**Kick-off: humanoid reception robot with touchscreen**

A technical college wants a robot that greets visitors at open days and education fairs. It drives up to people on wheels, turns its head to them, speaks with a moving mouth, waves, hands over a leaflet and offers menus on a touchscreen. We build to order, and this is one robot for one customer: one a year. It is a premium product, but it must stay repairable by the college's technician.

**Size.** It must pass a 700 mm doorway with its arms down, and be at most 600 mm deep and 1,650 mm tall. Two people lift it into a van, so 60 kg at most.

**Driving.** Indoor halls, hard floor or carpet tile. At least 0.6 m/s, 1:12 ramps, and sills and dips of 10 mm. It must hold still on the ramp without power.

**Among people.** A steady 100 N push at 1.1 m height, from any side, must not overturn it. It must notice feet all round its base and stop before touching them, and stop before a downward step. Emergency stop to ISO 13850. No cable may show.

**Greeting.** The head turns at least 75 degrees each way. Each hand holds 0.3 kg with the arm straight out. The screen measures at least 9 inches, with its centre 800 to 1,050 mm above the floor, for standing and seated visitors.

**Power.** Four hours at an average of 100 W, on a 24 V system. The college's charger gives 29 V at 5 A through a four-pin GX16 plug.

**Our side.** We are a small special-machine workshop. No hard tooling can be paid for by one robot, and one fitter assembles it with hand tools.

## Design

## What the hall asks of it

At the 60 kg limit, a 1:12 ramp pulls back with 60 × 9.81 / 12 = 49 N. The 100 N push at 1.1 m puts 110 N m into the base, and a base under 600 mm deep has little lever against that. Stability will be the hardest target, so battery and drives go low. My specification carries 47 kg as a first estimate. Adding up the pieces gives nearer 53.5 kg, and I work with that figure.

## Five wheels that all stay on the floor

A robot that balances on two wheels is slim, but it falls when the emergency stop cuts its power. Four driven omnidirectional wheels need two more gear motors and wheels, about 8.3 kg, and save about 1 kg of castors. That takes 53.5 kg past 60 kg. I choose two driven wheels, 220 mm across and 544 mm apart, with one castor ahead and two behind.

Five wheels on a rigid plate don't share the load. A 10 mm sill under the front castor would lift fixed drive wheels by 10 × 320 / 400 = 8 mm. So each drive sits in a box that swings as a trailing arm. On a level floor the chassis rests on a rubber buffer over the wheel housing; where the floor drops, a spring pushes the wheel down by up to 13 mm. There the spring still gives about 25 N and the drive's own weight an estimated 53 N. At a friction of 0.6 that is 47 N of grip, against 25 N a wheel on the ramp. The front castor has a sprung arm of its own, pressed down with 44 × 138 / 82 = 74 N.

The ramp needs 49 × 0.11 / 2 = 2.7 N m a wheel, and the gear motor gives 8. At 60 rpm the robot does 0.69 m/s. A spring brake of 0.1 N m behind the 50:1 gearhead holds 5 N m. A jaw coupling drives an axle in two 6202 bearings, so the gearhead carries no weight.

Two anti-tip rollers stand behind the rear castors, 6 mm off the floor.

## A column inside, skins outside

Load-bearing shells would save a frame, but they must come off for every repair. So two 30 mm slotted aluminium uprights carry the torso, and the shells carry little more than themselves. Bent gussets tie the uprights to the 6 mm chassis plate up to 165 mm. Above them the push bends each upright with 100 × 769 / 2 = 38,450 N mm. Over about 38,000 mm⁴ that is 15 MPa, against a yield strength of about 170.

## Shoulders with a way through for the leads

An arm needs a shoulder, a turning wrist and a thumb to wave and hold a leaflet. An elbow would add a motor, leads and a gap for fingers, and nothing in the brief needs it.

The payload sits 0.54 m from the shoulder and asks 0.3 × 9.81 × 0.54 = 1.6 N m. The arm weighs an estimated 2.1 kg; with its centre 0.3 m out it asks 6.2 N m. Together that is 7.8 N m, against 8.5 rated. Motors in line with the shafts don't fit: a 51 mm bearing housing and a 117 mm motor on each side make 336 mm, and the side plates stand 240 mm apart. So each motor lies below its shoulder and drives a 16 to 48 tooth belt. The steel shaft runs in two 6004 bearings and has a 10 mm bore for the servo leads. A clutch slips at 12 N m, and a tongue on the shaft stops the arm in a window of the side plate.

The wrist turns the payload, 51 mm off its axis, with 0.15 N m; its servo is rated at 1.1. Two 6804 bearings take the pull on the hand. The thumb's servo pinches with 1.1 / 0.058 = 19 N.

## A head that doesn't drop

A servo turns the head through a 1:1 belt, which leaves the neck tube's 15 mm bore free for leads. Two equal forks and a cross block give nod and tilt. The head's weight asks an estimated 0.5 to 1.1 N m about the nodding axis. A tension spring inside the bellows carries most of that: 33 N × 28 mm = 0.92 N m with the head level. So the head stays up without power, and the 2 N m servo only moves it. One servo opens the jaw, and a small one turns both eyes.

## Feet, steps and the stop buttons

Bumper strips alone notice a foot only on contact. Two laser scanners under the chassis look out 52 mm above the floor. Something within 0.6 m slows the robot to 0.1 m/s, and within 0.2 m stops it. The rubber edge on the skirt only backs them up. Four sensors look at the floor outside the skirt. From 0.69 m/s at 1.3 m/s² the robot stops in 183 mm, plus 21 mm of delay; the front spots lie more than 220 mm ahead of the castor's contact.

Either of two stop buttons cuts arms and head at once and brakes the wheels. Their power goes 0.8 s later, which sets the spring brakes. A separate button releases the brakes, so that a stopped robot can be pushed away.

A visitor at the screen can't reach a stop button on the back, so the second one sits in the chest under the screen, 735 mm up. That is 28 mm below the screen's bonded bezel, which backs the 3 mm shell when the button is pressed. The two are wired in series.

## Energy and leads

A 24 V, 20 Ah lithium iron phosphate battery holds 480 Wh. With a tenth kept for the brake release, 432 / 100 = 4.3 hours. Leads rise between the uprights, pass through the hollow shafts and cross the head's joints on their axes or in a loop. The servos' converter gives 45 A; both servo boards together draw 42 A at stall.

## Making just one

Moulds are out. The large shells are 3 mm ABS, vacuum-formed over plugs and trimmed on a router. That asks for draft, 5 degrees on the base's flanks, and rules out undercuts, so the chest's return flange is a separate printed band. Smaller covers, the head and hands are sintered PA12, which takes bosses and servo pockets at no tooling cost. Chassis, waist plate, side plates and neck deck are laser-cut from 6 mm 6061 aluminium; the trays are 4 or 5 mm 5052, and the bent pieces mostly 3 mm. Housings and shafts are turned. Wheels, motors, servos, belts, bearings and electronics are bought, except for the two servo boards.

## Building and opening it

The fitter builds the wheel drives on the bench and hangs them under the chassis. Column, lower shells, shoulders and neck deck follow, then side panels and chest, arms and head. The chest's stop button goes in after the screen, which slides in past its place. The back goes on once the leads are plugged in, and slides off past the neck for service. Power tray and battery go in last, through the rear hatch, and come out the same way.

## Against the brief

- **Width, depth, height:** met; 636 mm over the arms, 545 mm, and about 1,505 mm with the head fully raised. The depth has to be checked again with the rollers that the push calls for.
- **Mass:** met on estimate, 47 to 53.5 kg; to be weighed.
- **Speed, ramp, holding:** met by calculation; 0.69 m/s, 8 N m against 2.7, 5 N m against 2.7.
- **Sills and dips:** to be tested; 13 mm of wheel travel covers 10 mm, but the anti-tip rollers, 6 mm up, must climb a 10 mm sill.
- **Push of 100 N:** missed. From behind, with the front castor trailing, the upright lever gives 525 × 179 / 1,100 = 85 N. With lean and springs I estimate 58 N, and 85 N with the castor turned forward. From the front it is 93 to 106 N, from the side about 118 N. Diagonally, over the front castor and a drive wheel, it is 525 × 172 / 1,100 = 82 N before any lean, and the new rollers must cover that too. A castor further forward would help; the depth limit leaves 55 mm for a longer base. That adds only 525 × 55 / 1,100 = 26 N, which makes 84 N from behind, so fixed rollers must stand ahead of the castor and the rear ones move back. How far has to be worked out with the lean, and they must still pass sills and the foot of a ramp.
- **Feet all round:** missed. Each drive wheel hides more than 40 degrees at the side, the rear castors shade the corners close in, and things below 52 mm are not seen. More distance sensors, on a safety controller with more inputs, must close these gaps and those behind the new rollers' legs, and see a foot early enough for the robot to stop short of it. Their spacing has to be tested with a child's foot, and their aim on sills and ramps, which mustn't stop the robot.
- **Steps, ISO 13850 stop:** both to be tested; scanner and controller settings are still to be written, and the white paint behind both red buttons must still give way to yellow. That the stop circuit reaches performance level c, the least the standard allows, has to be worked out. One stop button is in reach from behind, and one from the front, 915 - 735 = 180 mm below the screen's centre.
- **Hands:** not shown yet; 0.7 N m to spare is under a tenth, on an estimated arm mass. The arm has to be weighed and its centre found; above 8.5 N m it must get lighter or its drive stronger. Without power a raised arm sinks slowly.
- **Head turn:** met, 90 degrees each way.
- **Screen:** met; 10.4 inches, centre about 915 mm up.
- **Four hours, charger, hidden cables:** 4.3 hours, met with a new battery; below 400 / 0.9 = 444 Wh it must be replaced. The socket matches, but I must ask the college for its plug's pin layout. Hidden cables are missed: behind the neck, leads run 27 mm below the nodding axis, where the helmet ends at about 15 mm and the bellows at 35 mm. A taller bellows or a longer nape must close that gap, even in a nod.
- **Tooling, hand assembly:** no hard tooling, only plugs for the shells; assembly to be tested, as the bearings must be pressed in.
- **Repair by the technician:** to be tried out; back and hatch come off after four screws each, but instructions and a spare servo board are still to be made.
- **Cost:** not costed.

The model that follows doesn't yet have the new rollers and foot sensors. Both hold up its release: I won't send it among visitors without them.

design.py (build123d, millimetres) builds the pieces and their assembly, and ends with product, the parts list, where each made piece names the folder of its shop programs. Its other words: bodies: what moves as one, the first standing still; joins: how the copies of a body hold; joints: a tree, each at 0 in the pose drawn; stops: copies that meet at the end of a range; loops: pins that close a linkage; couples: gears, screws, belts and cables; rolls: how it runs on the floor; springs: their two ends; cables: drawn only; order: each copy with the way it comes from, and how far; show: about six seconds of the product at work; along: threaded on before the wire is fixed; yearly: how many are made in a year; spec: the ratings, loads, sizes and flows of such a product; drives: what moves each axis; tools: tool points with their payload. Part 1 of 5:

FILE: design.py
"""Wheeled humanoid reception robot with a touchscreen. It faces -y; its left side is +x."""
import math
from bisect import bisect
from contextlib import contextmanager
from functools import cache

from build123d import *


# ---------------------------------------------------------------- skin
WALL = 3
BOND = 0.1  # glue line
TRIM_D = 10  # rubber piping on the torso's seams
STRIPE = 7  # rubber strip between the covers of arms and hands

# Chest and back, from the top seam down: y and z on the centre line, and how far both have fallen off at x = CROWN_X
CROWN_X = 200
SEAM_Y = -10
CHEST_ROWS = ((8, 1216, 0, -55), (-28, 1211, 0, -55), (-72, 1196, 5, -53), (-116, 1167, 22, -42), (-157, 1124, 36, -26), (-191, 1062, 42, -12), (-209, 985, 40, -4),
              (-219, 892, 37, 0), (-229, 795, 43, 0), (-238, 700, 60, 0), (-242, 610, 82, 0), (-239, 520, 94, 0), (-228, 425, 96, 0))
BACK_ROWS = ((-28, 1216, 0, -55), (8, 1211, 0, -55), (48, 1199, -6, -53), (86, 1173, -18, -42), (118, 1128, -28, -25), (138, 1064, -32, -10), (143, 985, -32, 0),
             (134, 900, -36, 10), (111, 820, -44, 24), (76, 752, -44, 44), (30, 703, -24, 66), (-32, 668, 0, 80))
# Edges of chest and back, seen from the front: half width, height
CHEST_EDGE = ((156, 1240), (157, 1190), (168, 1150), (182, 1110), (195, 1054), (202, 980), (200, 890), (188, 795), (171, 700), (156, 629), (139, 570), (119, 530), (92, 496), (52, 469), (0, 459))
BACK_EDGE = ((156, 1240), (157, 1190), (166, 1150), (176, 1110), (184, 1054), (186, 980), (176, 890), (151, 800), (125, 745), (103, 700), (74, 640))
SIDE_LAP, SIDE_LAP_Z = (6, 30), (563, 900)  # the white band behind the chest's piping: from and to, behind the edge and in height
# Side panel: height, depth of its hollow
SIDE_ROWS = ((500, 0), (600, 8), (700, 18), (800, 28), (890, 32), (980, 31), (1054, 24), (1110, 13), (1150, 5))

# Base: its mound by height: half width, front, rear, fullness of the outline
SKIRT_Z = 84
MOUND_ROWS = ((20, 268, -340, 210, 3.6), (84, 265, -338, 200, 3.5), (170, 255, -334, 176, 3.2), (250, 237, -328, 132, 2.8), (310, 218, -318, 88, 2.5), (360, 198, -300, 56, 2.35),
              (400, 178, -275, 30, 2.3), (440, 130, -230, -10, 2.2))
BASE_HALF, BASE_DRAFT = 294, 5
FENDER_PIVOT = (-110, 62)  # y and z from which the fender's outline is struck
FENDER_ROWS = ((-12, 198), (5, 197), (28, 206), (52, 213), (75, 223), (96, 238), (115, 254), (131, 266), (148, 269), (163, 262), (176, 254), (192, 254))  # degrees from the front, radius
# Collar: the seam on the base and the saddle's rim by degrees from the front
COLLAR_SEAM = ((0, 309), (25, 311), (50, 330), (75, 364), (100, 382), (140, 376), (180, 366))
COLLAR_RIM = ((0, 449), (18, 466), (38, 511), (58, 548), (80, 560), (105, 540), (135, 506), (160, 488), (180, 484))
COLLAR_HALF, COLLAR_FRONT, COLLAR_REAR, COLLAR_FLOOR = 178, -297, 38, 422
COLLAR_Y = (COLLAR_FRONT + COLLAR_REAR) / 2
# Hip cover by height: half width, front, rear
HIP_ROWS = ((422, 100, -190, -18), (480, 124, -200, -6), (550, 134, -196, 6), (610, 134, -188, 8), (648, 124, -172, 0), (668, 102, -148, -12))

# Left arm by height: inner, outer, front and rear side, and the line between its covers
ARM_ROWS = ((640, 230, 306, -174, -64, 280), (694, 228, 313, -168, -54, 286), (750, 228, 317, -159, -38, 290), (810, 230, 318, -145, -19, 291), (909, 232, 312, -121, 11, 285), (994, 228, 300, -95, 33, 273),
            (1060, 220, 287, -68, 45, 260), (1095, 217, 278, -49, 44, 252), (1118, 220, 269, -31, 32, 246), (1131, 231, 256, -13, 13, 243))
# Left hand by depth under the wrist, in the same order
HAND_ROWS = ((-143, -50, -33, -6, 20, -41), (-134, -52, -21, -19, 30, -35), (-115, -48, -6, -33, 36, -24), (-90, -43, 8, -46, 39, -13), (-62, -43, 20, -53, 44, -2), (-35, -45, 30, -56, 49, 6), (-2, -41, 38, -57, 55, 13))
THUMB_ROWS = ((-112, -74, -64, -29, -18), (-105, -78, -60, -33, -15), (-86, -75, -55, -35, -16), (-66, -66, -43, -36, -16), (-47, -53, -36, -36, -16))
THUMB_NOTCH, THUMB_NOTCH_D = (-47, -86), 20  # the hollow behind the thumb's pad
CUFF = 5  # the hand's stripe ends this far under its rim

# Head, about its own centre
HEAD_R = 132
HEAD_OFFSET = (0, -56, -21)  # from the roll axis
EYE = (61, -100, 80)
EYE_R = 24
EAR_RING_R, EAR_CAP_R = 56, 46
JAW_OPEN = 18
JAW_ROWS = ((-102, 74, 102), (-90, 91, 115), (-71, 108, 127), (-48, 122, 133), (-24, 129, 134))  # depth, half width, reach forward
HEAD_YAW, HEAD_PITCH, HEAD_ROLL, RIGHT_WRIST_TURN = 32, -5, 10, -35

# Axes
AXLE_Y, WHEEL_D, WHEEL_W, WHEEL_X = -170, 220, 50, 272
AXLE_Z = WHEEL_D / 2
ARCH_R, ARCH_X, ARCH_DEEP, CAP_D = 123, 280, 24, 168
SHOULDER_Y, SHOULDER_Z = 0, 1090
WRIST, WRIST_TILT = (272, -111, 677), 15
NECK_Y, PITCH_Z = 40, 1335
ROLL_RISE = 33  # roll axis over the pitch axis
THUMB_AXIS, THUMB_RANGE = (-25, -58), (-16, 18)  # x and z from the wrist's centre; shut on the palm and open

# ---------------------------------------------------------------- chest and back
SCREEN_AT, SCREEN_TILT = (0, -197, 911), 5.5
SCREEN_W, SCREEN_H, SCREEN_T, SCREEN_EAR = 198, 249, 30, 14
PICTURE_W, PICTURE_H = 158, 211  # 10.4 inch, 4:3
SCREEN_HOLES = [(x, y) for x in (-106, 106) for y in (-90, 70)]
RECESS_W, RECESS_H, RECESS_Z, GLASS_ROOM = 216, 272, 913, 1.5
SCREEN_NOTCH = (10, 16)  # the strip under the display ends short of one corner
MICROPHONE_AT, MICROPHONE = (0, 132.5), (12, 7)  # over the screen; diameter and length of its rubber holder
SLOT_X, SLOT_Z, SLOT_W, SLOT_H, SLOT_BEVEL = -31, 1088, 176, 42, 4
WINDOW_Y, WINDOW_TILT = -162, 30
CAMERA_Y, CAMERA_HOLES = -138, [(-97, 0), (97, 0)]
SERVICE_Y, SERVICE_Z, SERVICE_W, SERVICE_H = 106, 1005, 170, 180  # recess in the back
STOP_AT, RESET_AT, SWITCH_AT, SOCKET_AT, FUSE_AT, DIODE_AT, SPEAKER_AT, FAN_AT = (0, 58), (-38, 20), (-56, 58), (60, 50), (42, 74), (28, 18), (-34, -30), (34, -30)
RELEASE_AT, RELEASE_FUSE_AT = (-14, 20), (-32, 77)  # the wheel brakes' release button and its fuse
STOP_POD = (44, 32)  # lifts the stop button's whole head out of the recess
FRONT_STOP_Z = 735  # a second stop button, in the chest under the screen
VENT_HOLES = [(x, y) for x in (-25, 25) for y in (-25, 25)]  # 60 mm fan and speaker
BELLOWS_D, BELLOWS_ROOT, BELLOWS_PITCH, BELLOWS_FOLDS = 92, 74, 17.5, 7
BELLOWS_CUFF, BELLOWS_LIP = 68.5, 82  # stretched over the neck housing's flange; clear of the turning fork
NECK_OPENING, NECK_SLOT_Z, SHOULDER_OPENING = BELLOWS_D + 8, 1189, 30

# ---------------------------------------------------------------- frame
PLATE, TRAY, SHEET, BEND_R = 6, 4, 3, 3
CLEAR = {3: 3.4, 4: 4.5, 5: 5.5, 6: 6.6, 8: 9, 12: 13.5}  # ISO 273 medium
PITCH = {3: 0.5, 4: 0.7, 5: 0.8, 6: 1, 8: 1.25}
ACCESS = {5: 10, 6: 11}  # holes that a screw's head and its key pass
INSERT = {3: 6, 4: 8, 5: 8}  # lengths of the heat-set inserts
CHASSIS_Z = 160
CHASSIS_TOP = CHASSIS_Z + PLATE
PROFILE, COLUMN_X, COLUMN_Y = 30, 45, -70  # 30 x 30, slot 8
DECK_Z = 1160
DECK_TOP = DECK_Z + PLATE
WAIST_Z = COLLAR_FLOOR - WALL - PLATE
WAIST_HOLES = [(x, COLUMN_Y + y) for x in (-24, 0, 24) for y in (-34, 26)]
COLUMN_WAY = (128, 38)
BRACKET_LEG, BRACKET_W, BRACKET_HOLE = 46, 28, 32
SIDE_X = 120
CROSSBARS = [(COLUMN_Y - PROFILE, 905), (COLUMN_Y - PROFILE, 1045), (60, 935), (60, 1020)]
CHEST_POST_X, CHEST_SCREW_X, BACK_POST_X = 120, 86, 74
SIDE_POSTS = [(-45, 1010), (-45, 925), (20, 925)]
BRACE_L, BRACE_H, BRACE_FOOT = 160, 165, 28  # gussets ahead of the uprights
BRACE_HOLES, BRACE_FEET = (40, 95, 150), [(17, y) for y in (0, -65, -130)]
FAIRING_FRONT, FAIRING_REAR, FAIRING_SIDE = (145, -294), (154, 133), (252, -10)
BATTERY, BATTERY_Y, BATTERY_Z = (260, 170, 65), 42, 86  # slides in through the hatch; it lies at the tail of its two rails, and keeps the rear castors down
RAIL_X, RAIL_L, RAIL_LIP, RAIL_FLANGE = BATTERY[0] / 2 + 1, 246, 22, 27
RAIL_Y = BATTERY_Y - (RAIL_L - BATTERY[1]) / 2
RAIL_HOLES = [(RAIL_X + 17, y) for y in (-111, -37, 37, 111)]
STRAP_W, STRAP_T, STRAP_Z = 25, 1.5, BATTERY_Z + BATTERY[2] / 2
HATCH_W, HATCH_Y, HATCH_LAP, HATCH_GAP, HATCH_SEAT = 310, 70, 10, 0.3, 0.5  # the fairing's back is open from this y down to the skirt
FRONT_CASTOR, REAR_CASTOR, CASTOR_H, CASTOR_D, CASTOR_TRAIL = (0, -280), (200, 120), 100, 75, 30
CASTOR_HOLES = [(x, y) for x in (-30.75, 30.75) for y in (-25.75, 25.75)]
CASTOR_STEM, CASTOR_HEAD, CASTOR_HUB, CASTOR_SHEET, CASTOR_PIN, CASTOR_TREAD = (12, 25), (44, 5), 29, 2.5, 8, 25  # a rear castor's thread, cup, hub, fork, axle and tyre
# Each rear castor stands in a bracket under three risers. The bracket's leg reaches back beside the battery's way, with an anti-tip roller just clear of the floor
CARRIER_T, CARRIER_R, CARRIER_ENDS, LEG_X, LEG_Z = 5, 6.5, (48, 164), RAIL_X + SHEET + 2, 72
RISER_D, RISER_L, RISERS = 20, CHASSIS_Z - CASTOR_H - CARRIER_T, [(169, 60), (169, 110), (231, 110)]
ROLLER_D, ROLLER_W, ROLLER_HUB, ROLLER_Y, ROLLER_GAP = 40, 20, (14, 22), 182, 6
ROLLER_AT = (ROLLER_Y, ROLLER_GAP + ROLLER_D / 2)
# A sprung arm presses the front castor to the floor; it gives a little, and then stands on its stop
SWING_PIVOT, SWING_ENDS, SWING_IN, SWING_H, SWING_DROOP = (82, 18), (-74, 110), 74, 30, 2  # x and z from the castor's plate
SWING_BOLT, SWING_SLEEVE, SWING_HEEL, SWING_SCREWS = 8.2, 12, 25, [(x, y) for x in (-14, 14) for y in (-10, 10)]
SPRING_X, BUFFER, STOP_L, STOP_THREAD = -56, (20, 20), 28, 10
CASTOR_SPRING = dict(wire=2.8, outer=27, active_coils=8, free_length=65, fitted_length=CHASSIS_Z - CASTOR_H - SHEET, ends="closed")
GROMMET_HOLE, MOTOR_GROMMET, FRONT_GROMMET, REAR_GROMMET, SCANNER_GROMMET = 24, (40, AXLE_Y), (165, -225), (190, -10), (0, -136)
# Two safety scanners hang back to back under the middle of the chassis, out of a foot's reach, and look out under the drives at the height of a shoe
SCANNER, SCANNER_PLANE, SCANNER_HOLES, SCANNER_THREAD = (60, 50, 86), 62, [(-25, 24), (25, 24)], 6  # width, height of its case and overall; its plane and tapped holes from its foot
SCANNER_AT, SCAN_Z = (66, -84), 52
SCANNER_Z = SCAN_Z + SCANNER_PLANE
GUARD_X, GUARD_Z = SCANNER_AT[0] - SCANNER[0] / 2, SCANNER_Z - SCANNER[2] - 1  # the bracket's faces behind and under the scanner
GUARD_W, GUARD_FLANGE, GUARD_SCREWS = 70, 30, [(17, -24), (17, 24)]
# Four floor sensors stand inside the skirt and look out under it. They meet the floor 280 mm ahead of the front castor, 220 mm behind the rear ones, and 90 mm or more outside the wheels' tracks
FRONT_POD, REAR_POD = (220, -230, 25), (236, 22, 150)  # x, y, and degrees from straight ahead
POD_H, POD_FIN, POD_SCREWS = 64, 8, [(0, -11), (0, 11)]
CLIFF, CLIFF_HOLES, CLIFF_DIP = (31, 20, 11), [(-12.7, 0), (12.7, 0)], 16
TIES = (340, 727)  # heights of the ties round the column's cables
# Bought electrics: length over the feet, width, height, sockets on top
MODULES = {"Wheel driver": (110, 60, 28, 6), "Converter 19 V": (90, 58, 30, 3), "Converter 7.4 V": (120, 70, 35, 3), "Converter 5 V": (70, 44, 22, 3), "Contactor": (84, 40, 44, 4), "Fuse block": (108, 44, 34, 9),
           "Servo fuse holder": (70, 14, 30, 4), "Safety controller": (162, 23, 96, 15), "Release relay": (84, 22, 24, 6), "Computer": (140, 110, 46, 0), "Shoulder driver": (80, 50, 18, 3), "Brake relay": (70, 22, 20, 3), "Amplifier": (70, 44, 18, 3), "Charge diode": (50, 20, 10, 2)}
SOCKET_PITCH, SOCKET_DEEP, PORTS = 9, 3, 5
POWER_TRAY, POWER_T, POWER_SCREW = (270, -178, 145), 5, (127, 138)  # width, from, to; it slides out through the hatch
POWER_WING = (92, 129, -54)  # two wings pass outside the column's braces: from and to in x, and y of their root
ON_POWER_TRAY = [("Wheel driver", 36, -20, 0), ("Wheel driver", -78, -20, 0), ("Converter 19 V", -80, 48, 0), ("Converter 7.4 V", 40, 48, 0), ("Converter 5 V", -98, 110, 0), ("Fuse block", -7, 110, 0), ("Contactor", 91, 110, 0),
                 ("Safety controller", 122, -6, 90), ("Contactor", -114, -130, 90), ("Release relay", 114, -132, 90), ("Servo fuse holder", -27.5, 48, 90)]
FOOT = 6  # a module's screw from its end
FRONT_TRAY, REAR_TRAY = (150, 735, 885), (196, 735, 925)  # width, from, to
TRAY_EDGE = 9
BOARD, BOARD_AT, BOARD_HOLE, STANDOFF = (80, 70, 1.6), (52, 858), 3.2, 8
BOARD_HOLES = [(x, y) for x in (-35, 35) for y in (-30, 30)]
BOARD_PLUGS = {"supply": (34.5, 12), **{f"servo {k + 1}": (12 * k - 24, 27.5) for k in range(5)}, "bus": (-23, -28), "drive": (-6, -28), "sensor 1": (10, -28), "sensor 2": (22.5, -28), "usb": (-38, -12)}
ON_TRAY = [("Shoulder driver", -52, 784), ("Amplifier", 52, 798), ("Brake relay", 52, 762)]

# ---------------------------------------------------------------- joints
BEARINGS = {"6202": (15, 35, 11, 21.4), "6004": (20, 42, 12, 27), "6805": (25, 37, 7, 28.8), "6804": (20, 32, 7, 23.8), "6802": (15, 24, 5, 17.9), "696": (6, 15, 5, 8.9)}  # bore, outside, width, inner ring
TIGHT, SLIDE, RELIEF = 0.01, 0.03, 0.2  # on the diameter: bearing seats k6 and K7; pilots and seats of hubs; a shaft between its bearings
CIRCLIPS = {15: (14.3, 1, 2.2, 3.6, 3.4, 1.7, 3.3), 20: (19, 1.2, 2.6, 4, 4, 2, 3.6), 25: (23.9, 1.2, 3, 4.4, 4, 2, 4.2)}  # DIN 471: groove, thickness, back, lug's height and width, hole, gap
KEYS = {15: (5, 20, 3), 20: (6, 25, 3.5)}  # DIN 6885 A by shaft: width, length, depth in the shaft
KEY_PLAY, KEY_ROOM = 0.04, 0.3  # in a hub: beside the key and over it
# Housings: bearing, depth of the bore, outside, flange, its thickness, bolt circle, thread, hole in the lip
HOUSINGS = {"Wheel": ("6202", 44, 44, 68, 8, 56, 5, 29), "Shoulder": ("6004", 48, 56, 78, 8, 67, 5, 35), "Neck": ("6805", 36, 45, 70, 10, 58, 4, 33), "Wrist": ("6804", 14, 38, 54, 5, 46, 4, 28)}
PILOTS = {"Wheel": 40, "Shoulder": 48, "Wrist": 37}  # the neck's housing has none: it slides to tension its belt
LIP, PILOT, DIMPLE = 3, 2, 3  # depths: of a lip, of a pilot's recess, of the drilled seat of a set screw
# Each drive box is a trailing arm. On a level floor the chassis rests on a rubber buffer over the axle; where the floor falls away, a spring pushes the wheel after it
DRIVE_BOX, DRIVE_X, BOX_WALL, BOX_TAIL = (80, 160, 84), 116, 5, 44  # a tube that is open above and below; it ends this far behind the axle
BOX_X, BOX_Y = DRIVE_X + DRIVE_BOX[0] / 2, BOX_TAIL - DRIVE_BOX[1] / 2
BOX_RAKE = 6  # tail up, so that it stays over the scanners' plane as it swings down
DRIVE_PIVOT = (-96.5, -30)  # y and z from the axle
PIVOT_BUSH, END_PLAY = (14, 12, 20, 1), 0.6  # outside, length, flange, its thickness
DRIVE_SLEEVE = DRIVE_BOX[0] - 2 * BOX_WALL
HANGER = (DRIVE_SLEEVE - 2 * PIVOT_BUSH[3] - END_PLAY, 20, 90)
HANGER_TOP, HANGER_SCREWS, HANGER_THREAD = CHASSIS_Z - AXLE_Z - DRIVE_PIVOT[1], [(-22, 0), (22, 0)], 16
SEAT_X, SEAT_RISE, SEAT_D, SEAT_FLANGE = 224, 24, 50, 3.5  # the spring's seat on the wheel housing
DRIVE_SPRING = dict(wire=2.2, outer=30, active_coils=6, free_length=53, fitted_length=CHASSIS_Z - AXLE_Z - SEAT_RISE, ends="closed")
GEARHEAD, GEARHEAD_PCD, GEARHEAD_PILOT = 80, 94, 34
HUB_X, HUB_L = WHEEL_X - WHEEL_W / 2, 36
CAP_CLIP_R, WHEEL_WEB = 56, (26, 30)
# Shafts, measured from their housing's mouth: diameter, ends, bearing seats, collar's diameter and ends, bore, circlip groove, middles of the keyways
AXLE = dict(d=15, ends=(-32, 88.5), seats=(0, 11, 33, 44), collar=(20, 44, 53), bore=0, groove=(-1.1, 0), keys=(-19, 71))
SHOULDER_SHAFT = dict(d=20, ends=(-60, 136), seats=(-48, -36, -12, 0), collar=(25, 0, 5), bore=10, groove=(-49.3, -48), keys=(20.5, 104))
NECK_TUBE = dict(d=25, ends=(-38, 126), seats=(0, 7, 29, 36), collar=(28.5, 36, 126), bore=15, groove=(-1.3, 0), keys=())
NECK_FLANGE, NECK_PILOT, NECK_THREAD = (38, 12), 18, 8  # the pilot lines the fork's hole for the leads
SHOULDER_BELT = dict(pitch=5, teeth=(48, 16), width=15, centres=104.4, depth=2, line=0.57)  # HTD 375-5M-15
NECK_BELT = dict(pitch=3, teeth=(60, 60), width=9, centres=67.5, depth=1.2, line=0.38)  # HTD 315-3M-9
NECK_PULLEY_DROP, NECK_PULLEY_HUB, SERVO_PULLEY_L = 9.5, 8, 22
# Bridges carry the far side of the driving pulleys: bearing, thickness, half span, length of the posts
BRIDGES, POST_D = {"Shoulder": ("6802", 5, 26, 23), "Neck": ("6804", 6, 42, 30)}, 10
SHOULDER_MOTOR_Z = SHOULDER_Z - SHOULDER_BELT["centres"]
PULLEY_X, PULLEY_HUB, PULLEY_L = 127, 6.5, 31
MOTOR_D, MOTOR_PCD, MOTOR_PILOT, ENCODER_PCD, ENCODER_THREAD = 42, 35, 25, 49, 7
MOTOR_SCREWS, BELT_TAKE_UP = [(-32, 0), (32, 0)], 2.5  # the motor's plate slides this far each way
SPAR_X, SPAR_WAY, ARM_PCD = 256, 16, 40
ARM_HUB, ARM_PILOT = (32, 58, 50, 8), 30  # barrel, length, flange, its thickness
HUB_SCREW = 7
COVER_SCREWS = [(-21, 1025), (-53, 925), (-80, 842)]
PIVOT_D, PIVOT_L, LINK_EYE, PLAY = 4, 3.4, 4.1, 0.2  # shoulder screws of the links
WRIST_GAP, WRIST_HORN, WRIST_LEAD, WRIST_PILOT, WRIST_TURN = 2, 20, 38, 5, 60
WRIST_SCREWS = [(y, z) for y in (-45, 25) for z in (38, 68)]
SEAT_BOND = 0.3  # a printed seat is this much wider than the bearing that is bonded into it
HAND_SCREWS, BLOCK_HALF = [(-27, -13), (32, -13)], 11
KNUCKLE_R, KNUCKLE_Y, THUMB_SEAT, THUMB_PEG = 26, (-36, -16), 23, (10, 14, 4)  # the thumb's ball fills its window in the palm at every angle
# Standard servo, from the underside of its ears
SERVO_L, SERVO_W, SERVO_MID, SERVO_UP, SERVO_DOWN, SERVO_EARS, SERVO_EAR_T = 40.4, 20, -10.1, 10, 26.7, 54.5, 2.5
SERVO_HOLES = [(SERVO_MID + x, y) for x in (-24.75, 24.75) for y in (-5, 5)]
HORN_TOP, HORN_D, HORN_T, HORN_PCD = 17.5, 20, 3.5, 14
MICRO_HOLES, MICRO_TOP = [(-19.5, 0), (8.5, 0)], 11
LEAD_NOTCH = (5, 2.5)  # for the lead at a servo's end
FORK_IN, FORK_W, FORK_AXIS = 56, 36, 40
FORK_HOLES = [(x, y) for x in (-10, 10) for y in (-10, 10)]
IDLER = 4  # flange and collar of a pivot pin
# A spring in the bellows carries the head's weight, 0.5 to 1.1 N m, so that the head stays put without power
HOOK_BOSS, HOOK_DROP, HOOK_D, HEAD_POST, NECK_POST = 21, 118, 6, 7, 12  # from the pitch axis back and down to the spring's posts; their diameter and reach
HOOK_SEAT = 3.5  # from a post's axis to the outside of the hook in its groove
HEAD_SPRING = dict(wire=1.2, outer=9, active_coils=51, free_length=87, fitted_length=122.6, ends="hooks")  # lengths over the hooks; wound open, without initial tension
HEAD_PLATE_Z = FORK_AXIS + SHEET - HEAD_OFFSET[2]
HELMET_HOLES = [(x, y) for x in (-74, 74) for y in (-24, 46)]
EAR_X, EAR_T, EAR_SEAT = 120, 8, 42
EYE_LEVER, EYE_LEVER_Z, EYE_STEM = 20, 24, 7
EYE_RADII = (EYE_LEVER, 10)  # at which the left and the right link are pinned
# Leads pass shoulders, neck and wrists, so each of these meets a hard stop a little past its range
SHOULDER_RANGE, NECK_TURN, OVERRUN = (-20, 100), 90, 3
SHOULDER_DOG, DOG_SQUARE, DOG_GAP = (14, 27), 23, 0.5  # width and reach of the tongue on the shaft's square collar; its distance from the bearing's outer ring
WRIST_DOG, LEAD_MOUTH = (8, 18), (10, 7)  # width and reach of the hand frame's lug; width and depth of the room in which the thumb's lead gives way
STOP_PIN, PIN_FOOT, STOP_RIM, NECK_CLOCK = (6, 14), 8, 7, 45  # ISO 2338, from this radius outward; height of the rim that it meets; the neck housing's turn on the deck
PIN_Z = HOUSINGS["Neck"][1] + LIP + STOP_RIM / 2  # along the neck tube
# The gap in a housing's end: width of what turns in it, depth, and the angles at which that stops
STOP_GAPS = {"Neck": (STOP_PIN[0], STOP_RIM, [-90 - NECK_CLOCK + s * (NECK_TURN + OVERRUN) for s in (-1, 1)]), "Wrist": (WRIST_DOG[0], LIP + 0.5, [90 + s * (WRIST_TURN + OVERRUN) for s in (-1, 1)])}


# ---------------------------------------------------------------- curves and skins
def sin(a):
    return math.sin(math.radians(a))


def cos(a):
    return math.cos(math.radians(a))


def steps(a, b, count):
    return [a + (b - a) * k / count for k in range(count + 1)]


def root(f, a, b):
    """Where f changes its sign between a and b."""
    low = f(a) < 0
    for _ in range(32):
        m = (a + b) / 2
        a, b = (m, b) if (f(m) < 0) == low else (a, m)
    return (a + b) / 2


@cache
def batten(rows):
    """A fair curve through the rows of a table: a function of the first column that gives the others."""
    keys, values = [r[0] for r in rows], [r[1:] for r in rows]
    h = [b - a for a, b in zip(keys, keys[1:])]
    bend = [[0.0] * len(values[0]) for _ in rows]
    for _ in range(40):
        for i in range(1, len(rows) - 1):
            bend[i] = [(6 * ((c - b) / h[i] - (b - a) / h[i - 1]) - h[i - 1] * p - h[i] * q) / (2 * (h[i - 1] + h[i])) for a, b, c, p, q in zip(*values[i - 1:i + 2], bend[i - 1], bend[i + 1])]

    def at(key):
        i = min(max(bisect(keys, key) - 1, 0), len(h) - 1)
        t = (key - keys[i]) / h[i]
        return [a + (b - a) * t - h[i] ** 2 / 6 * t * (1 - t) * ((2 - t) * p + (1 + t) * q) for a, b, p, q in zip(values[i], values[i + 1], bend[i], bend[i + 1])]
    return at


def blend(points, t):
    """The smooth curve inside a cage of points; t runs from 1 to the last but one."""
    i = min(max(int(t), 1), len(points) - 3)
    s = t - i
    weights = ((1 - s) ** 3, 3 * s ** 3 - 6 * s * s + 4, -3 * s ** 3 + 3 * s * s + 3 * s + 1, s ** 3)
    return [sum(w * c for w, c in zip(weights, column)) / 6 for column in zip(*points[i - 1:i + 3])]


def caged(cage, u, v):
    i = min(max(int(v), 1), len(cage) - 3)
    return blend([blend(row, u) for row in cage[i - 1:i + 3]], v - i + 1)


def under(skin, u, v, depth):
    """The point that lies depth under a skin."""
    if not depth:
        return Vector(skin(u, v))
    e = 0.01
    along, across = (Vector([b - a for a, b in zip(skin(u - du, v - dv), skin(u + du, v + dv))]) for du, dv in ((e, 0), (0, e)))
    return Vector(skin(u, v)) - along.normalized().cross(across.normalized()).normalized() * depth


@cache
def net(skin, depth=0):
    us, vs = SPANS[skin]
    return [[under(skin, u, v, depth) for u in us] for v in vs]


def surface(rows):
    return Face.make_surface_from_array_of_points(rows, tol=0.03, min_deg=3, max_deg=3)


def slab(upper, lower):
    """The solid between two nets of points."""
    a, b = surface(upper), surface(lower)
    rims = [(p, q) for p, q in zip(a.edges(), b.edges()) if p.is_closed or len(a.edges()) == 4]
    return Solid(Shell([a, b, *(Face.make_surface_from_curves(p, q) for p, q in rims)])).fix()


@cache
def sheet(skin, top=0, bottom=WALL):
    """The formed sheet of a skin, before it is trimmed."""
    return slab(net(skin, top), net(skin, bottom))


def oval(a, n):
    """A point of the unit oval at a degrees from the front; n: 2 is an ellipse, more is fuller."""
    r = (abs(sin(a)) ** n + abs(cos(a)) ** n) ** (-1 / n)
    return r * sin(a), -r * cos(a)


def ring(z, x0, x1, y0, y1, n):
    points = [((x0 + x1 + (x1 - x0) * p) / 2, (y0 + y1 + (y1 - y0) * q) / 2, z) for p, q in (oval(a, n) for a in steps(-90, 255, 23))]
    return Face(Wire([Edge.make_spline(points, periodic=True, parameters=list(range(25)))]))


@cache
def limb(rows, n, wall=0, closed=(False, False)):
    """A solid along z through rows (z, x0, x1, y0, y1); with wall, the room inside it, which runs past an end that isn't closed."""
    rows = [list(r[:5]) for r in rows]
    if wall:
        near = [(rows[max(k - 1, 0)], rows[min(k + 1, len(rows) - 1)]) for k in range(len(rows))]
        rows = [[r[0], *(r[i] + wall * min(math.hypot(1, (b[i] - a[i]) / (b[0] - a[0])), 1.3) * (1 if i % 2 else -1) for i in range(1, 5))] for r, (a, b) in zip(rows, near)]
        rows[0][0] += wall if closed[0] else -1
        rows[-1][0] -= wall if closed[1] else -1
    run = [0]
    for a, b in zip(rows, rows[1:]):
        run.append(run[-1] + math.hypot(b[0] - a[0], max(abs(q - p) for p, q in zip(a[1:], b[1:]))))
    line = batten(tuple((s, *r) for s, r in zip(run, rows)))
    return Solid.make_loft([ring(*line(s), n).outer_wire() for s in steps(0, run[-1], max(round(run[-1] / 18), 12))])


def piping(points, d):
    """A round rubber cord through points."""
    path, rings = Edge.make_spline(points), []
    for t in steps(0, 1, round(path.length / d)):
        ahead = path % t
        across = rings[-1].x_dir - ahead * rings[-1].x_dir.dot(ahead) if rings else Plane(path @ t, z_dir=ahead).x_dir
        rings.append(Plane(path @ t, across, ahead))
    return Solid.make_loft([Wire.make_circle(d / 2, plane) for plane in rings])


def crowned(rows, x, v):
    y, z, fall_y, fall_z = batten(tuple((k, *r) for k, r in enumerate(rows)))(v)
    out = (x / CROWN_X) ** 2
    return x, y + fall_y * (out + 2 * out * out) / 3, z + fall_z * out


def chest_skin(u, v):
    return crowned(CHEST_ROWS, -u, v)


def back_skin(u, v):
    return crowned(BACK_ROWS, u, v)


def on_torso(skin, x, z, depth=0):
    """The point of the chest or back at x and z."""
    u = -x if skin is chest_skin else x
    return under(skin, u, root(lambda v: skin(u, v)[2] - z, 0, SPANS[skin][1][-1]), depth)


def edge_line(edge):
    """An edge table as a function of the distance along it, and its length."""
    run = [0]
    for a, b in zip(edge, edge[1:]):
        run.append(run[-1] + math.dist(a, b))
    return batten(tuple((s, *p) for s, p in zip(run, edge))), run[-1]


def half_width(edge, z):
    line, length = edge_line(edge)
    return line(root(lambda s: line(s)[1] - z, 0, length))[0]


@cache
def side_rows():
    """The side panel's sections: it spans from the chest's edge to the back's."""
    rows = []
    for z, hollow in SIDE_ROWS:
        front = on_torso(chest_skin, half_width(CHEST_EDGE, z), z)
        rear = on_torso(back_skin, half_width(BACK_EDGE, max(z, 800)), max(z, 800)) - Vector(0.55 * max(800 - z, 0), 0, 0)
        rows.append((z, front.X, front.Y, rear.X, rear.Y, hollow))
    top = CHEST_EDGE[1][0]
    return (*rows, (1195, top - 2, rows[-1][2] + 25, top - 2, rows[-1][4] - 25, 0))


def side_skin(w, z):
    x0, y0, x1, y1, hollow = batten(side_rows())(z)
    return x0 + (x1 - x0) * w - hollow * math.exp(-((w - 0.5) / 0.34) ** 4), y0 + (y1 - y0) * w, z


def in_mound(x, y, z):
    half, front, rear, n = batten(MOUND_ROWS)(min(z, MOUND_ROWS[-1][0]))
    return max(abs(x / half) ** n + abs((2 * y - front - rear) / (rear - front)) ** n - 1, z - MOUND_ROWS[-1][0])


BASE_FAN = steps(-12, 192, 34)


@cache
def base_cage():
    """Sections that fan out from the fender's pivot: flat flank, fender, valley and mound."""
    cage = []
    for a in BASE_FAN:
        place = lambda x, r: (x, FENDER_PIVOT[0] - r * cos(a), FENDER_PIVOT[1] + r * sin(a))
        flank = lambda r: BASE_HALF - r * sin(a) * sin(BASE_DRAFT) - 22 * (max(place(0, r)[1] + 20, 0) / 170) ** 3
        top = batten(FENDER_ROWS)(a)[0]
        edge, valley = flank(top), root(lambda x: in_mound(*place(x, top + 4)), 0, BASE_HALF)
        half = [(flank(r), r) for r in (-30, 8, top * 0.3, top * 0.6, top - 45, top - 20, top - 8, top)]
        half += [(edge - 8, top + 1), (edge - 18, top + 2), ((edge - 18 + valley) / 2, top + 3), (valley, top + 6)]
        for b in (7, 16, 28, 44, 65, 90):
            rise = (root(lambda r: in_mound(*place(0, r)), top, 500) - top) / valley
            reach = root(lambda s: in_mound(*place(s * cos(b), top + 4 + s * rise * sin(b))), 0, 400)
            half.append((reach * cos(b), top + 4 + reach * rise * sin(b)))
        cage.append([place(-x, r) for x, r in half] + [place(x, r) for x, r in half[-2::-1]])
    return cage


def base_skin(u, v):
    return caged(base_cage(), u, v)


def round_table(rows, a):
    """A table over half a turn, mirrored all round."""
    return batten((*((-k, v) for k, v in rows[:0:-1]), *rows, *((360 - k, v) for k, v in rows[-2::-1])))(abs((a + 180) % 360 - 180))[0]


@cache
def collar_cage():
    """Sections round the waist: flared band, wall, rolled rim, bowl and floor."""
    cage = []
    for a in steps(-190, 190, 38):
        seam, rim = round_table(COLLAR_SEAM, a), round_table(COLLAR_RIM, a)
        p, q = oval(a, 2.15)
        x, y = p * COLLAR_HALF, q * (COLLAR_REAR - COLLAR_FRONT) / 2
        top = math.hypot(x, y)
        place = lambda r, z: (x * r / top, COLLAR_Y + y * r / top, z)
        mound = lambda z: root(lambda r: in_mound(*place(r, z)), 0, 400) + WALL + 1.5
        band = 16 + 16 * max(cos(a), 0) ** 0.5
        knee = mound(seam + band) + 3 * sin(a) ** 2
        cage.append([place(r, z) for r, z in ((mound(seam - band / 2), seam - band / 2), (mound(seam), seam), (mound(seam + band / 2), seam + band / 2), (knee, seam + band), (knee - 2, seam + band + 12),
                                              ((knee + top) / 2, (seam + band + rim) / 2), (top + 1, rim - 22), (top - 1, rim - 2), (top - 14, rim + 2), (top - 25, rim - 8),
                                              (top - 30 - (rim - COLLAR_FLOOR) * 0.04, (rim + COLLAR_FLOOR) / 2 - 3), (top - 36 - (rim - COLLAR_FLOOR) * 0.07, COLLAR_FLOOR), (top - 54, COLLAR_FLOOR))])
        x, y, _ = cage[-1][-1]
        cage[-1] += [(x * f, COLUMN_Y + (y - COLUMN_Y) * f, COLLAR_FLOOR) for f in (0.8, 0.4, 0.05, -0.3)]
    return cage[::-1]


def collar_skin(u, v):
    return caged(collar_cage(), u, v)


SPANS = {chest_skin: (steps(-215, 215, 12), steps(0, len(CHEST_ROWS) - 1, 36)), back_skin: (steps(-200, 200, 12), steps(0, len(BACK_ROWS) - 1, 33)),
         side_skin: (steps(-0.1, 1.1, 36), steps(505, 1190, 30)), base_skin: (steps(1, 33, 96), steps(1, len(BASE_FAN) - 2, 48)), collar_skin: (steps(1, 15, 56), steps(1, 37, 72)[:-1] + [1])}


# ---------------------------------------------------------------- features
CUT, KEEP = Mode.SUBTRACT, Mode.INTERSECT
FAR = 600
FRONT = Plane.XZ  # x to the right, z up, seen from the front
SIDE = Plane.YZ


def at(origin, z_dir, x_dir):
    return Plane(origin, x_dir, z_dir).location


def circle_of(d, count=4, start=45):
    return [(d / 2 * cos(start + 360 * k / count), d / 2 * sin(start + 360 * k / count)) for k in range(count)]


def about(centre, points):
    return [(centre[0] + x, centre[1] + y) for x, y in points]


def block(x0, x1, y0, y1, z0, z1, mode=Mode.ADD, on=Location()):
    add(on * Solid.make_box(x1 - x0, y1 - y0, z1 - z0, Plane((x0, y0, z0))), mode=mode)


def rounds(d, z0, z1, points=((0, 0),), mode=Mode.ADD, on=Location()):
    add([on * Solid.make_cylinder(d / 2, z1 - z0, Plane((x, y, z0))) for x, y in points], mode=mode)


def holes(d, z0, z1, points=((0, 0),), on=Location()):
    rounds(d, z0, z1, points, CUT, on)


def pierce(d, points):
    with Locations(*points):
        Circle(d / 2, mode=CUT)


def turned(profile, mode=Mode.ADD, on=Location()):
    """Revolves a profile of (radius, z) about z."""
    add(on * Solid.revolve(Face(Wire.make_polygon([(r, 0, z) for r, z in profile])), 360, Axis.Z), mode=mode)


def sector(profile, start, angle, mode=Mode.ADD, on=Location()):
    add(on * Rot(0, 0, start) * Solid.revolve(Face(Wire.make_polygon([(r, 0, z) for r, z in profile])), angle, Axis.Z), mode=mode)


def dimple(d, on):
    """The drilled seat of a set screw, under the plane of on."""
    turned([(0, -DIMPLE), (d / 2 + 0.1, 0.3 * d + 0.06 - DIMPLE), (d / 2 + 0.1, 1), (0, 1)], CUT, on)


def bends(sketch, corners):
    """Rounds a bent section at pairs of inner and outer corners."""
    for pair in corners:
        for corner, r in zip(pair, (BEND_R, BEND_R + SHEET)):
            fillet(sketch.vertices().sort_by_distance(corner)[0], r)


def link(a, ra, b, rb):
    """Two circles and their common tangents."""
    way, spread = math.degrees(math.atan2(b[1] - a[1], b[0] - a[0])), math.degrees(math.acos((ra - rb) / math.dist(a, b)))
    on = lambda c, r, t: (c[0] + r * cos(way + t), c[1] + r * sin(way + t))
    return Face(Wire([Edge.make_three_point_arc(on(a, ra, spread), on(a, ra, 180), on(a, ra, -spread)), Edge.make_line(on(a, ra, -spread), on(b, rb, -spread)),
                      Edge.make_three_point_arc(on(b, rb, -spread), on(b, rb, 0), on(b, rb, spread)), Edge.make_line(on(b, rb, spread), on(a, ra, spread))]))


def swing_room(width, r0, r1, angles):
    """The room between two radii that a dog sweeps as it turns about the origin from one angle to the other."""
    on = lambda r, a, s: Vector(math.sqrt(r * r - (s * width / 2) ** 2), s * width / 2).rotate(Axis.Z, a)
    a0, a1 = angles
    flanks = Wire.make_polygon([on(r1, a1, 1), on(r0, a1, 1), (0, 0), on(r0, a0, -1), on(r1, a0, -1)], close=False)
    return Face(Wire([Edge.make_three_point_arc(on(r1, a0, -1), on(r1, (a0 + a1) / 2, 0), on(r1, a1, 1)), *flanks.edges()]))


def outline(curve, corners=()):
    """A face inside a spline and the straight lines that close it."""
    ends = [curve[-1], *corners, curve[0]]
    return Face(Wire([Edge.make_spline([Vector(p) for p in curve]), *(Edge.make_line(p, q) for p, q in zip(ends, ends[1:]))]))


def evenly(points, step):
    run = [0]
    for a, b in zip(points, points[1:]):
        run.append(run[-1] + (b - a).length)
    spots = [(min(bisect(run, s), len(run) - 1), s) for s in steps(0, run[-1], max(round(run[-1] / step), 4))]
    return [points[i - 1] + (points[i] - points[i - 1]) * ((s - run[i - 1]) / (run[i] - run[i - 1])) for i, s in spots]


def other_hand(shape):
    with BuildPart() as mirrored:
        add(shape.mirror(Plane.YZ))
    return mirrored.part


def bond_to(part, skin):
    """Shapes a piece to the inside of a shell, less the glue line."""
    add(sheet(skin, -1, WALL + BOND), mode=CUT)
    inside = Vector(0, COLUMN_Y, part.part.center().Z)
    add(min(part.solids(), key=lambda s: (s.center() - inside).length), mode=Mode.REPLACE)


# ---------------------------------------------------------------- base shells
def base_opening():
    half, front, rear, n = batten(MOUND_ROWS)(392)
    return ring(CHASSIS_TOP, -half, half, front, rear, n)


def make_base_fairing():
    with BuildPart() as fairing:
        add(sheet(base_skin))
        block(-FAR, FAR, -FAR, FAR, SKIRT_Z - FAR, SKIRT_Z, CUT)
        for s in (1, -1):
            extrude(Pos(s * ARCH_X, AXLE_Y, AXLE_Z) * (SIDE * link((0, 0), ARCH_R, (0, -AXLE_Z), ARCH_R)), ARCH_DEEP, both=True, mode=CUT)
        for opening in (base_opening(), hatch_opening()):
            extrude(opening, FAR, (0, 0, 1), mode=CUT)
    return fairing.part


def hatch_opening(x=0, y=0):
    rear = MOUND_ROWS[0][3] + 2 * HATCH_LAP
    return Pos(0, (HATCH_Y + rear) / 2) * rounded(HATCH_W + 2 * x, rear - HATCH_Y + 2 * y, 16 + x)


def on_base(x, z):
    """The place on the fairing's back at x and z, with z outward."""
    u = 17
    for _ in range(6):
        v = root(lambda v: base_skin(u, v)[2] - z, 19, 32)
        u = root(lambda u: base_skin(u, v)[0] - x, 11, 23)
    point = under(base_skin, u, v, 0)
    out = point - under(base_skin, u, v, 1)
    return at(point, out, Vector(0, 0, 1).cross(out))


HATCH_SCREWS = [on_base(s * (HATCH_W / 2 - HATCH_LAP), z) for s in (1, -1) for z in (112, 262)]


def base_patch(top, bottom):
    return slab(*([[under(base_skin, u, v, depth) for u in steps(11.5, 22.5, 44)] for v in steps(20, 32, 24)] for depth in (top, bottom)))


def make_hatch_frame():
    x, y = FAIRING_REAR
    with BuildPart() as frame:
        add(base_patch(WALL + 2 * BOND, WALL + 2 * BOND + 5))
        extrude(Pos(0, 0, SKIRT_Z + 4) * hatch_opening(HATCH_LAP, 7), FAR, (0, 0, 1), mode=KEEP)
        extrude(hatch_opening(-HATCH_LAP, -6), FAR, (0, 0, 1), mode=CUT)
        for s in (1, -1):  # feet on the chassis
            with BuildSketch(Plane.XY.offset(CHASSIS_TOP)):
                Polygon(*[(s * (x + dx), y + dy) for dx, dy in ((-8, -8), (9, -8), (9, 13), (-8, 19.5))][::s], align=None)
            extrude(amount=12)
        holes(6, CHASSIS_TOP, CHASSIS_TOP + 10, both([FAIRING_REAR]))
        for place in HATCH_SCREWS:
            rounds(12, -12, HATCH_SEAT, on=place)
            holes(5, -10, 1, on=place)
    return frame.part


def make_hatch():
    with BuildPart() as hatch:
        add(base_patch(-WALL - HATCH_GAP, -HATCH_GAP))
        extrude(Pos(0, 0, SKIRT_Z) * hatch_opening(HATCH_LAP, 7), FAR, (0, 0, 1), mode=KEEP)
        for place in HATCH_SCREWS:
            holes(5, -WALL, 2 * WALL, on=place)  # wide for M4: two large prints must match
            holes(13, -WALL, HATCH_SEAT, on=place)
            holes(8, WALL, 2 * WALL, on=place)
    return hatch.part


def arch_gap(p):
    _, y, z = p
    return math.hypot(y - AXLE_Y, max(z - AXLE_Z, 0)) - ARCH_R

def skirt_trim(front, x0=-FAR, x1=FAR, depth=WALL / 2):
    us, vs = SPANS[base_skin]
    span = (vs[0], vs[len(vs) // 2]) if front else (vs[len(vs) // 2], vs[-1])
    edge = [under(base_skin, u, root(lambda v: under(base_skin, u, v, depth - WALL / 2).Z - SKIRT_Z, *span), depth) for u in steps(us[0] + 0.6, us[-1] - 0.6, 400)]
    edge = [p - Vector(0, 0, 3) for p in edge if arch_gap(p) > (11 if front else 3) and x0 < p.X < x1]
    cage = [tuple(p) for p in evenly(edge, 11)]
    return piping([Vector(blend([cage[0], *cage, cage[-1]], k + 1)) for k in range(len(cage))], TRIM_D - 2)


def make_front_skirt_trim():
    return skirt_trim(True)


def make_rear_skirt_trim():  # on the hatch
    return skirt_trim(False, -HATCH_W / 2, HATCH_W / 2, -HATCH_GAP - WALL / 2)


@cache
def make_left_skirt_trim():
    return skirt_trim(False, HATCH_W / 2 + HATCH_LAP + 2)


def make_right_skirt_trim():
    return other_hand(make_left_skirt_trim())


def make_arch_trim():
    r, foot = ARCH_R - 3, SKIRT_Z - AXLE_Z - 6
    lean = lambda y, z: Vector(-z * sin(BASE_DRAFT), y, z)
    return piping(evenly([lean(r, foot), *(lean(r * cos(a), r * sin(a)) for a in steps(0, 180, 180)), lean(-r, foot)], 10), TRIM_D - 2)


def make_waist_collar():
    with BuildPart() as collar:
        add(sheet(collar_skin))
        column_way(COLLAR_FLOOR - WALL)
        holes(7, COLLAR_FLOOR - 2 * WALL, COLLAR_FLOOR + 1, both([(OUTRIGGER, COLUMN_Y)]))  # clears two screws' tips
    return collar.part


def column_opening():
    return Pos(0, COLUMN_Y) * rounded(*COLUMN_WAY, 6)


def column_way(z):
    extrude(Pos(0, 0, z - 1) * column_opening(), WALL + 2, (0, 0, 1), mode=CUT)
    holes(CLEAR[5], z - 1, z + WALL + 1, WAIST_HOLES)


def rounded(w, h, r):
    face = Face.make_rect(w, h)
    return face.fillet_2d(r, face.vertices())


WAIST_OPENING = (150, 92, 30)


def make_hip_cover():
    rows = tuple((z, -half, half, front, rear) for z, half, front, rear in HIP_ROWS)
    with BuildPart() as hip:
        add(limb(rows, 2.6))
        add(limb(rows, 2.6, WALL, (True, True)), mode=CUT)
        column_way(COLLAR_FLOOR)
        extrude(Pos(0, COLUMN_Y - 6, rows[-1][0]) * rounded(*WAIST_OPENING), -WALL, mode=CUT)
    return hip.part


def make_waist_sleeve():
    w, h, r = WAIST_OPENING
    with BuildPart() as sleeve:
        extrude(rounded(w + 10, h + 10, r + 5), 56)
        extrude(rounded(w - 0.4, h - 0.4, r), -6)
        extrude(Pos(0, 0, WALL) * rounded(w + 5, h + 5, r + 2.5), FAR, mode=CUT)
        extrude(rounded(w - 5, h - 5, r - 2.5), FAR, both=True, mode=CUT)
    return sleeve.part


def make_front_fairing_block():
    x, y = FAIRING_FRONT
    with BuildPart() as foot:
        block(-x - 12, x + 12, y - 50, y + 9, CHASSIS_TOP, CHASSIS_TOP + 16)
        bond_to(foot, base_skin)
        holes(6, CHASSIS_TOP, CHASSIS_TOP + 11, both([FAIRING_FRONT]))
        extrude(Pos(0, y + 9, CHASSIS_TOP) * rounded(2 * x - 24, 54, 20), FAR, mode=CUT)
    return foot.part


def make_side_fairing_block():
    reach = BASE_HALF - (CHASSIS_TOP - FENDER_PIVOT[1]) * sin(BASE_DRAFT) - WALL - 4 * BOND - FAIRING_SIDE[0]
    with BuildPart() as foot:
        with BuildSketch(FRONT):
            Polygon((-9, 0), (reach, 0), (reach - 26 * sin(BASE_DRAFT), 26), (reach - 8, 26), (4, 14), (-9, 14), align=None)
        extrude(amount=20, both=True)
        holes(6, 0, 11)
    return foot.part


def make_wheel_cap():
    r, top = CAP_D / 2, WHEEL_W + 2
    with BuildPart() as cap:
        turned([(0, top), (r - 1.5, top), (r, top - 1.5), (r, top - 6), (r - WALL, top - 6), (r - WALL, top - WALL), (0, top - WALL)])
        for x, y in circle_of(2 * CAP_CLIP_R, 3, 0):  # split pegs snap through the wheel's web
            low, high = WHEEL_WEB
            turned([(4.4, top - WALL), (7.5, top - WALL), (7.5, high), (5.9, high), (5.9, low), (6.8, low - 0.9), (6.8, low - 1.5), (5.5, low - 5), (4.4, low - 5)], on=Pos(x, y))
            block(x - 1.5, x + 1.5, y - 8, y + 8, 0, top - WALL - 2, CUT)
            block(x - 8, x + 8, y - 1.5, y + 1.5, 0, top - WALL - 2, CUT)
    return cap.part


# ---------------------------------------------------------------- torso shells
SEAM_GAP = TRIM_D / 2 - 1.2  # from the middle of the piping to a panel's edge


def edge_points(edge, count=40):
    line, length = edge_line(edge)
    return [tuple(line(s)) for s in steps(0, length, count)]


def chest_outline():
    half = edge_points(CHEST_EDGE)
    return FRONT * outline(half + [(-x, z) for x, z in half[-2::-1]])


def back_outline():
    half = [Vector(p) for p in edge_points(BACK_EDGE)]
    other = [Vector(-p.X, p.Y) for p in half]
    return FRONT * Face(Wire([Edge.make_spline(half), Edge.make_line(half[-1], other[-1]), Edge.make_spline(other), Edge.make_line(other[0], half[0])]))


def sensor_slot(bevel=0):
    half = (SLOT_W - SLOT_H) / 2
    return FRONT * link((SLOT_X - half, SLOT_Z), SLOT_H / 2 + bevel, (SLOT_X + half, SLOT_Z), SLOT_H / 2 + bevel)


def chest_openings(less=0):
    return FRONT * Pos(0, RECESS_Z) * rounded(RECESS_W - 2 * less, RECESS_H - 2 * less, 7 - less), sensor_slot(SLOT_BEVEL - less)


def rim_points(w, h, r, rows):
    """A rounded rectangle as runs of points, one run to each side and corner."""
    corners = [[(sx * (w / 2 - r) + r * cos(a + t), sy * (h / 2 - r) + r * sin(a + t)) for t in steps(0, 90, 6)] for a, sx, sy in ((0, 1, 1), (90, -1, 1), (180, -1, -1), (270, 1, -1))]
    sides = [[tuple(p + (q - p) * t for p, q in zip(a[-1], b[0])) for t in steps(0, 1, rows)] for a, b in zip(corners, corners[1:] + corners[:1])]
    return [run for pair in zip(corners, sides) for run in pair if math.dist(run[0], run[-1]) > 0.1]


def bevelled_recess(opening, floor, mouth):
    """Fills an opening in the chest flush, and sinks sloping walls into it from the mouth's runs of x and z to the floor's runs of points."""
    add(sheet(chest_skin, 0, WALL + 1) & Solid.extrude(opening, (0, -FAR, 0)))
    beyond = [[p + (on_torso(chest_skin, *q) - p) * 1.3 for p, q in zip(*runs)] for runs in zip(floor, mouth)]
    front = [[Vector(p.X, -FAR / 2, p.Z) for p in run] for run in beyond]
    add(Solid.make_loft([Wire([Edge.make_spline(run, parameters=list(range(len(run)))) for run in level]) for level in (floor, beyond, front)], ruled=True), mode=CUT)


def service_opening():
    return FRONT * Pos(0, SERVICE_Z) * rounded(SERVICE_W, SERVICE_H, 10)


def neck_slot():
    return FRONT * Pos(0, NECK_SLOT_Z + 30) * rounded(NECK_OPENING, 60, 8.5)


def make_chest_panel():
    with BuildPart() as chest:
        add(sheet(chest_skin))
        extrude(Pos(0, SEAM_Y - SEAM_GAP) * chest_outline(), FAR, (0, -1, 0), mode=KEEP)
        for opening in chest_openings():
            extrude(opening, FAR, (0, -1, 0), mode=CUT)
        holes(22.4, -WALL - 1, 1, on=FRONT_STOP)
    return chest.part


def make_back_shell():
    with BuildPart() as back:
        add(sheet(back_skin))
        extrude(Pos(0, SEAM_Y + SEAM_GAP) * back_outline(), FAR, (0, 1, 0), mode=KEEP)
        extrude(service_opening(), FAR, (0, 1, 0), mode=CUT)
        holes(NECK_OPENING, DECK_Z, PITCH_Z, [(0, NECK_Y)])
        extrude(neck_slot(), FAR, both=True, mode=CUT)  # the back slides off past the neck
    return back.part


def make_neck_filler():  # closes the back's slot ahead of the neck
    half, trim = NECK_OPENING / 2 - 0.5, TRIM_D / 2 + 0.3
    with BuildPart() as filler:
        for skin, top, bottom, y0, y1 in ((back_skin, 0, 9, trim, 32), (chest_skin, 7.2, 11, -18, 9), (chest_skin, WALL + BOND, 9, -17, -trim)):
            add(sheet(skin, top, bottom) & Solid.make_box(2 * half, y1 - y0, FAR, Plane((-half, SEAM_Y + y0, DECK_Z))))
        holes(NECK_OPENING, DECK_Z, PITCH_Z, [(0, NECK_Y)])
    return filler.part


@cache
def panel_edge(skin, edge, way):
    """The left edge of chest or back on its outer face, from the top seam down; way is the side of the seam that it lies on."""
    points = []
    for v in steps(0, SPANS[skin][1][-1], 480):
        if skin(0, v)[2] > edge[-1][1]:
            x = root(lambda x: x - half_width(edge, skin(x, v)[2]), 0, CROWN_X + 10)
            points.append(Vector(x, *skin(x, v)[1:]))
    return [p for p in points if (p.Y - SEAM_Y) * way > 0.4]


def beside(points, plane, gap):
    """A line moved sideways by gap within a plane's directions."""
    ways = [points[min(k + 1, len(points) - 1)] - points[max(k - 1, 0)] for k in range(len(points))]
    return [p + w.cross(plane.z_dir).normalized() * gap for p, w in zip(points, ways)]


def trim_line(skin, edge, way):
    """The middle of the piping along that edge."""
    line, length = edge_line(edge)
    points = []
    for p in evenly(panel_edge(skin, edge, way), 12):
        s = root(lambda s: line(s)[1] - p.Z, 0, length)
        out = Vector(line(s)[1] - line(s + 1)[1], 0, line(s + 1)[0] - line(s)[0]).normalized()
        q = on_torso(skin, p.X, p.Z, WALL / 2)
        points.append(q + out * (SEAM_GAP - (q - p).dot(out)))
    return points


def make_chest_trim():
    half = [p for p in trim_line(chest_skin, CHEST_EDGE, -1) if p.X > 5]
    return piping(half + [Vector(-p.X, p.Y, p.Z) for p in half[::-1]], TRIM_D)


def make_left_back_trim():
    return piping(trim_line(back_skin, BACK_EDGE, 1), TRIM_D)


def make_right_back_trim():
    return other_hand(make_left_back_trim())


def top_seam(reach, count):
    return [under(chest_skin, x, root(lambda v: chest_skin(x, v)[1] - SEAM_Y, 0, 2), WALL / 2) for x in steps(-reach, reach, count)]


def make_top_trim():
    return piping(top_seam(CHEST_EDGE[1][0] - 3, 20), TRIM_D)


SIDE_FOOT = ((-184, 562), (-173, 598), (-156, 640), (-124, 674), (-70, 690))  # y and z of the side panel's lower edge
SIDE_HEEL = 106  # its innermost corner is flat, and lies on the router's table


@cache
def side_outline():
    front = [p for p in evenly(panel_edge(chest_skin, CHEST_EDGE, -1), 20)[1:] if p.Z > SIDE_FOOT[0][1] - 3]
    rear = evenly(panel_edge(back_skin, BACK_EDGE, 1), 20)[1:]
    rim = [Vector(0, p.Y, p.Z) for p in beside(front[::-1] + rear, SIDE, 6.5)]
    foot = [Vector(0, y, z) for y, z in SIDE_FOOT]
    return Face(Wire([Edge.make_spline(rim), Edge.make_spline([*foot, rim[-1]]), Edge.make_line(rim[0], foot[0])]))


@cache
def make_left_side_panel():
    with BuildPart() as panel:
        add(sheet(side_skin))
        extrude(Pos(SIDE_HEEL, 0) * side_outline(), FAR, (1, 0, 0), mode=KEEP)
        extrude(SIDE * Pos(SHOULDER_Y, SHOULDER_Z) * Face(Wire.make_circle(SHOULDER_OPENING / 2)), FAR, (1, 0, 0), mode=CUT)
    return panel.part


def make_right_side_panel():
    return other_hand(make_left_side_panel())


@cache
def make_left_side_band():  # the chest's return flange, which can't be vacuum-formed
    depth = lambda z: side_skin(1, z)[1] - side_skin(0, z)[1]
    with BuildPart() as strip:
        add(slab(*([[under(side_skin, t / depth(z), z, level) for t in steps(*SIDE_LAP, 6)] for z in steps(*SIDE_LAP_Z, 20)] for level in (-2 - BOND, -BOND))))
    return strip.part


def make_right_side_band():
    return other_hand(make_left_side_band())


@cache
def make_left_panel_bracket():
    foot = SIDE_X + PLATE
    with BuildPart() as bracket:
        with BuildSketch(SIDE.offset(foot)):
            for a, b in zip(SIDE_POSTS, SIDE_POSTS[1:]):
                add(link(a, 8, b, 8))
        extrude(amount=4)
        rounds(22, foot, CROWN_X, SIDE_POSTS, on=SIDE.location)
        bond_to(bracket, side_skin)
        holes(6, foot, foot + 11, SIDE_POSTS, SIDE.location)
    return bracket.part


def make_right_panel_bracket():
    return other_hand(make_left_panel_bracket())


@cache
def make_left_shoulder_gaiter():
    end = SPAR_X - ARM_HUB[1] + 2
    with BuildPart() as gaiter:
        for x, rise, r, drop, tip in ((150, 12, 26, 96, 6), (176, 8, 23, 70, 5), (end, 0, 20, 34, 8)):
            with BuildSketch(SIDE.offset(x)):
                add(link((SHOULDER_Y - rise / 2, SHOULDER_Z + rise / 2), r + 2, (SHOULDER_Y + rise, SHOULDER_Z - drop), tip))
        loft(ruled=True)
        add(sheet(side_skin, -BOND, WALL), mode=CUT)
        add(gaiter.solids().sort_by(Axis.X)[-1], mode=Mode.REPLACE)
        holes(ARM_HUB[0] + 4, 0, FAR, [(SHOULDER_Y, SHOULDER_Z)], SIDE.location)
    return gaiter.part


def make_right_shoulder_gaiter():
    return other_hand(make_left_shoulder_gaiter())


SCREEN = Pos(SCREEN_AT) * Rot(90 - SCREEN_TILT, 0, 0)
WINDOW = Pos(SLOT_X, WINDOW_Y, SLOT_Z) * Rot(90 - WINDOW_TILT, 0, 0)
CAMERA = at((SLOT_X, CAMERA_Y, SLOT_Z), (0, 1, 0), (1, 0, 0))
FRONT_STOP = at(on_torso(chest_skin, 0, FRONT_STOP_Z), on_torso(chest_skin, 0, FRONT_STOP_Z) - on_torso(chest_skin, 0, FRONT_STOP_Z, 1), Vector(1, 0, 0))
CHEST_POSTS = [(x, z) for x in (-CHEST_POST_X, CHEST_POST_X) for _, z in CROSSBARS[:2]]
CHEST_SCREWS = [(math.copysign(CHEST_SCREW_X, x), z) for x, z in CHEST_POSTS]
CHEST_FOOT = FRONT.offset(PROFILE / 2 - CROSSBARS[0][0]).location
SERVICE = at((0, SERVICE_Y, SERVICE_Z), (0, 1, 0), (-1, 0, 0))
BACK_POSTS = [(x, z - SERVICE_Z) for x in (-BACK_POST_X, BACK_POST_X) for _, z in CROSSBARS[2:]]
BACK_FOOT = CROSSBARS[2][0] + PROFILE / 2 - SERVICE_Y


def screen_outline(play=0):
    (w, h), (dx, dy) = (SCREEN_W / 2 + play, SCREEN_H / 2 + play), SCREEN_NOTCH
    return Face(Wire.make_polygon([(-w, -h), (w - dx, -h), (w - dx, dy - h), (w, dy - h), (w, h), (-w, h)]))
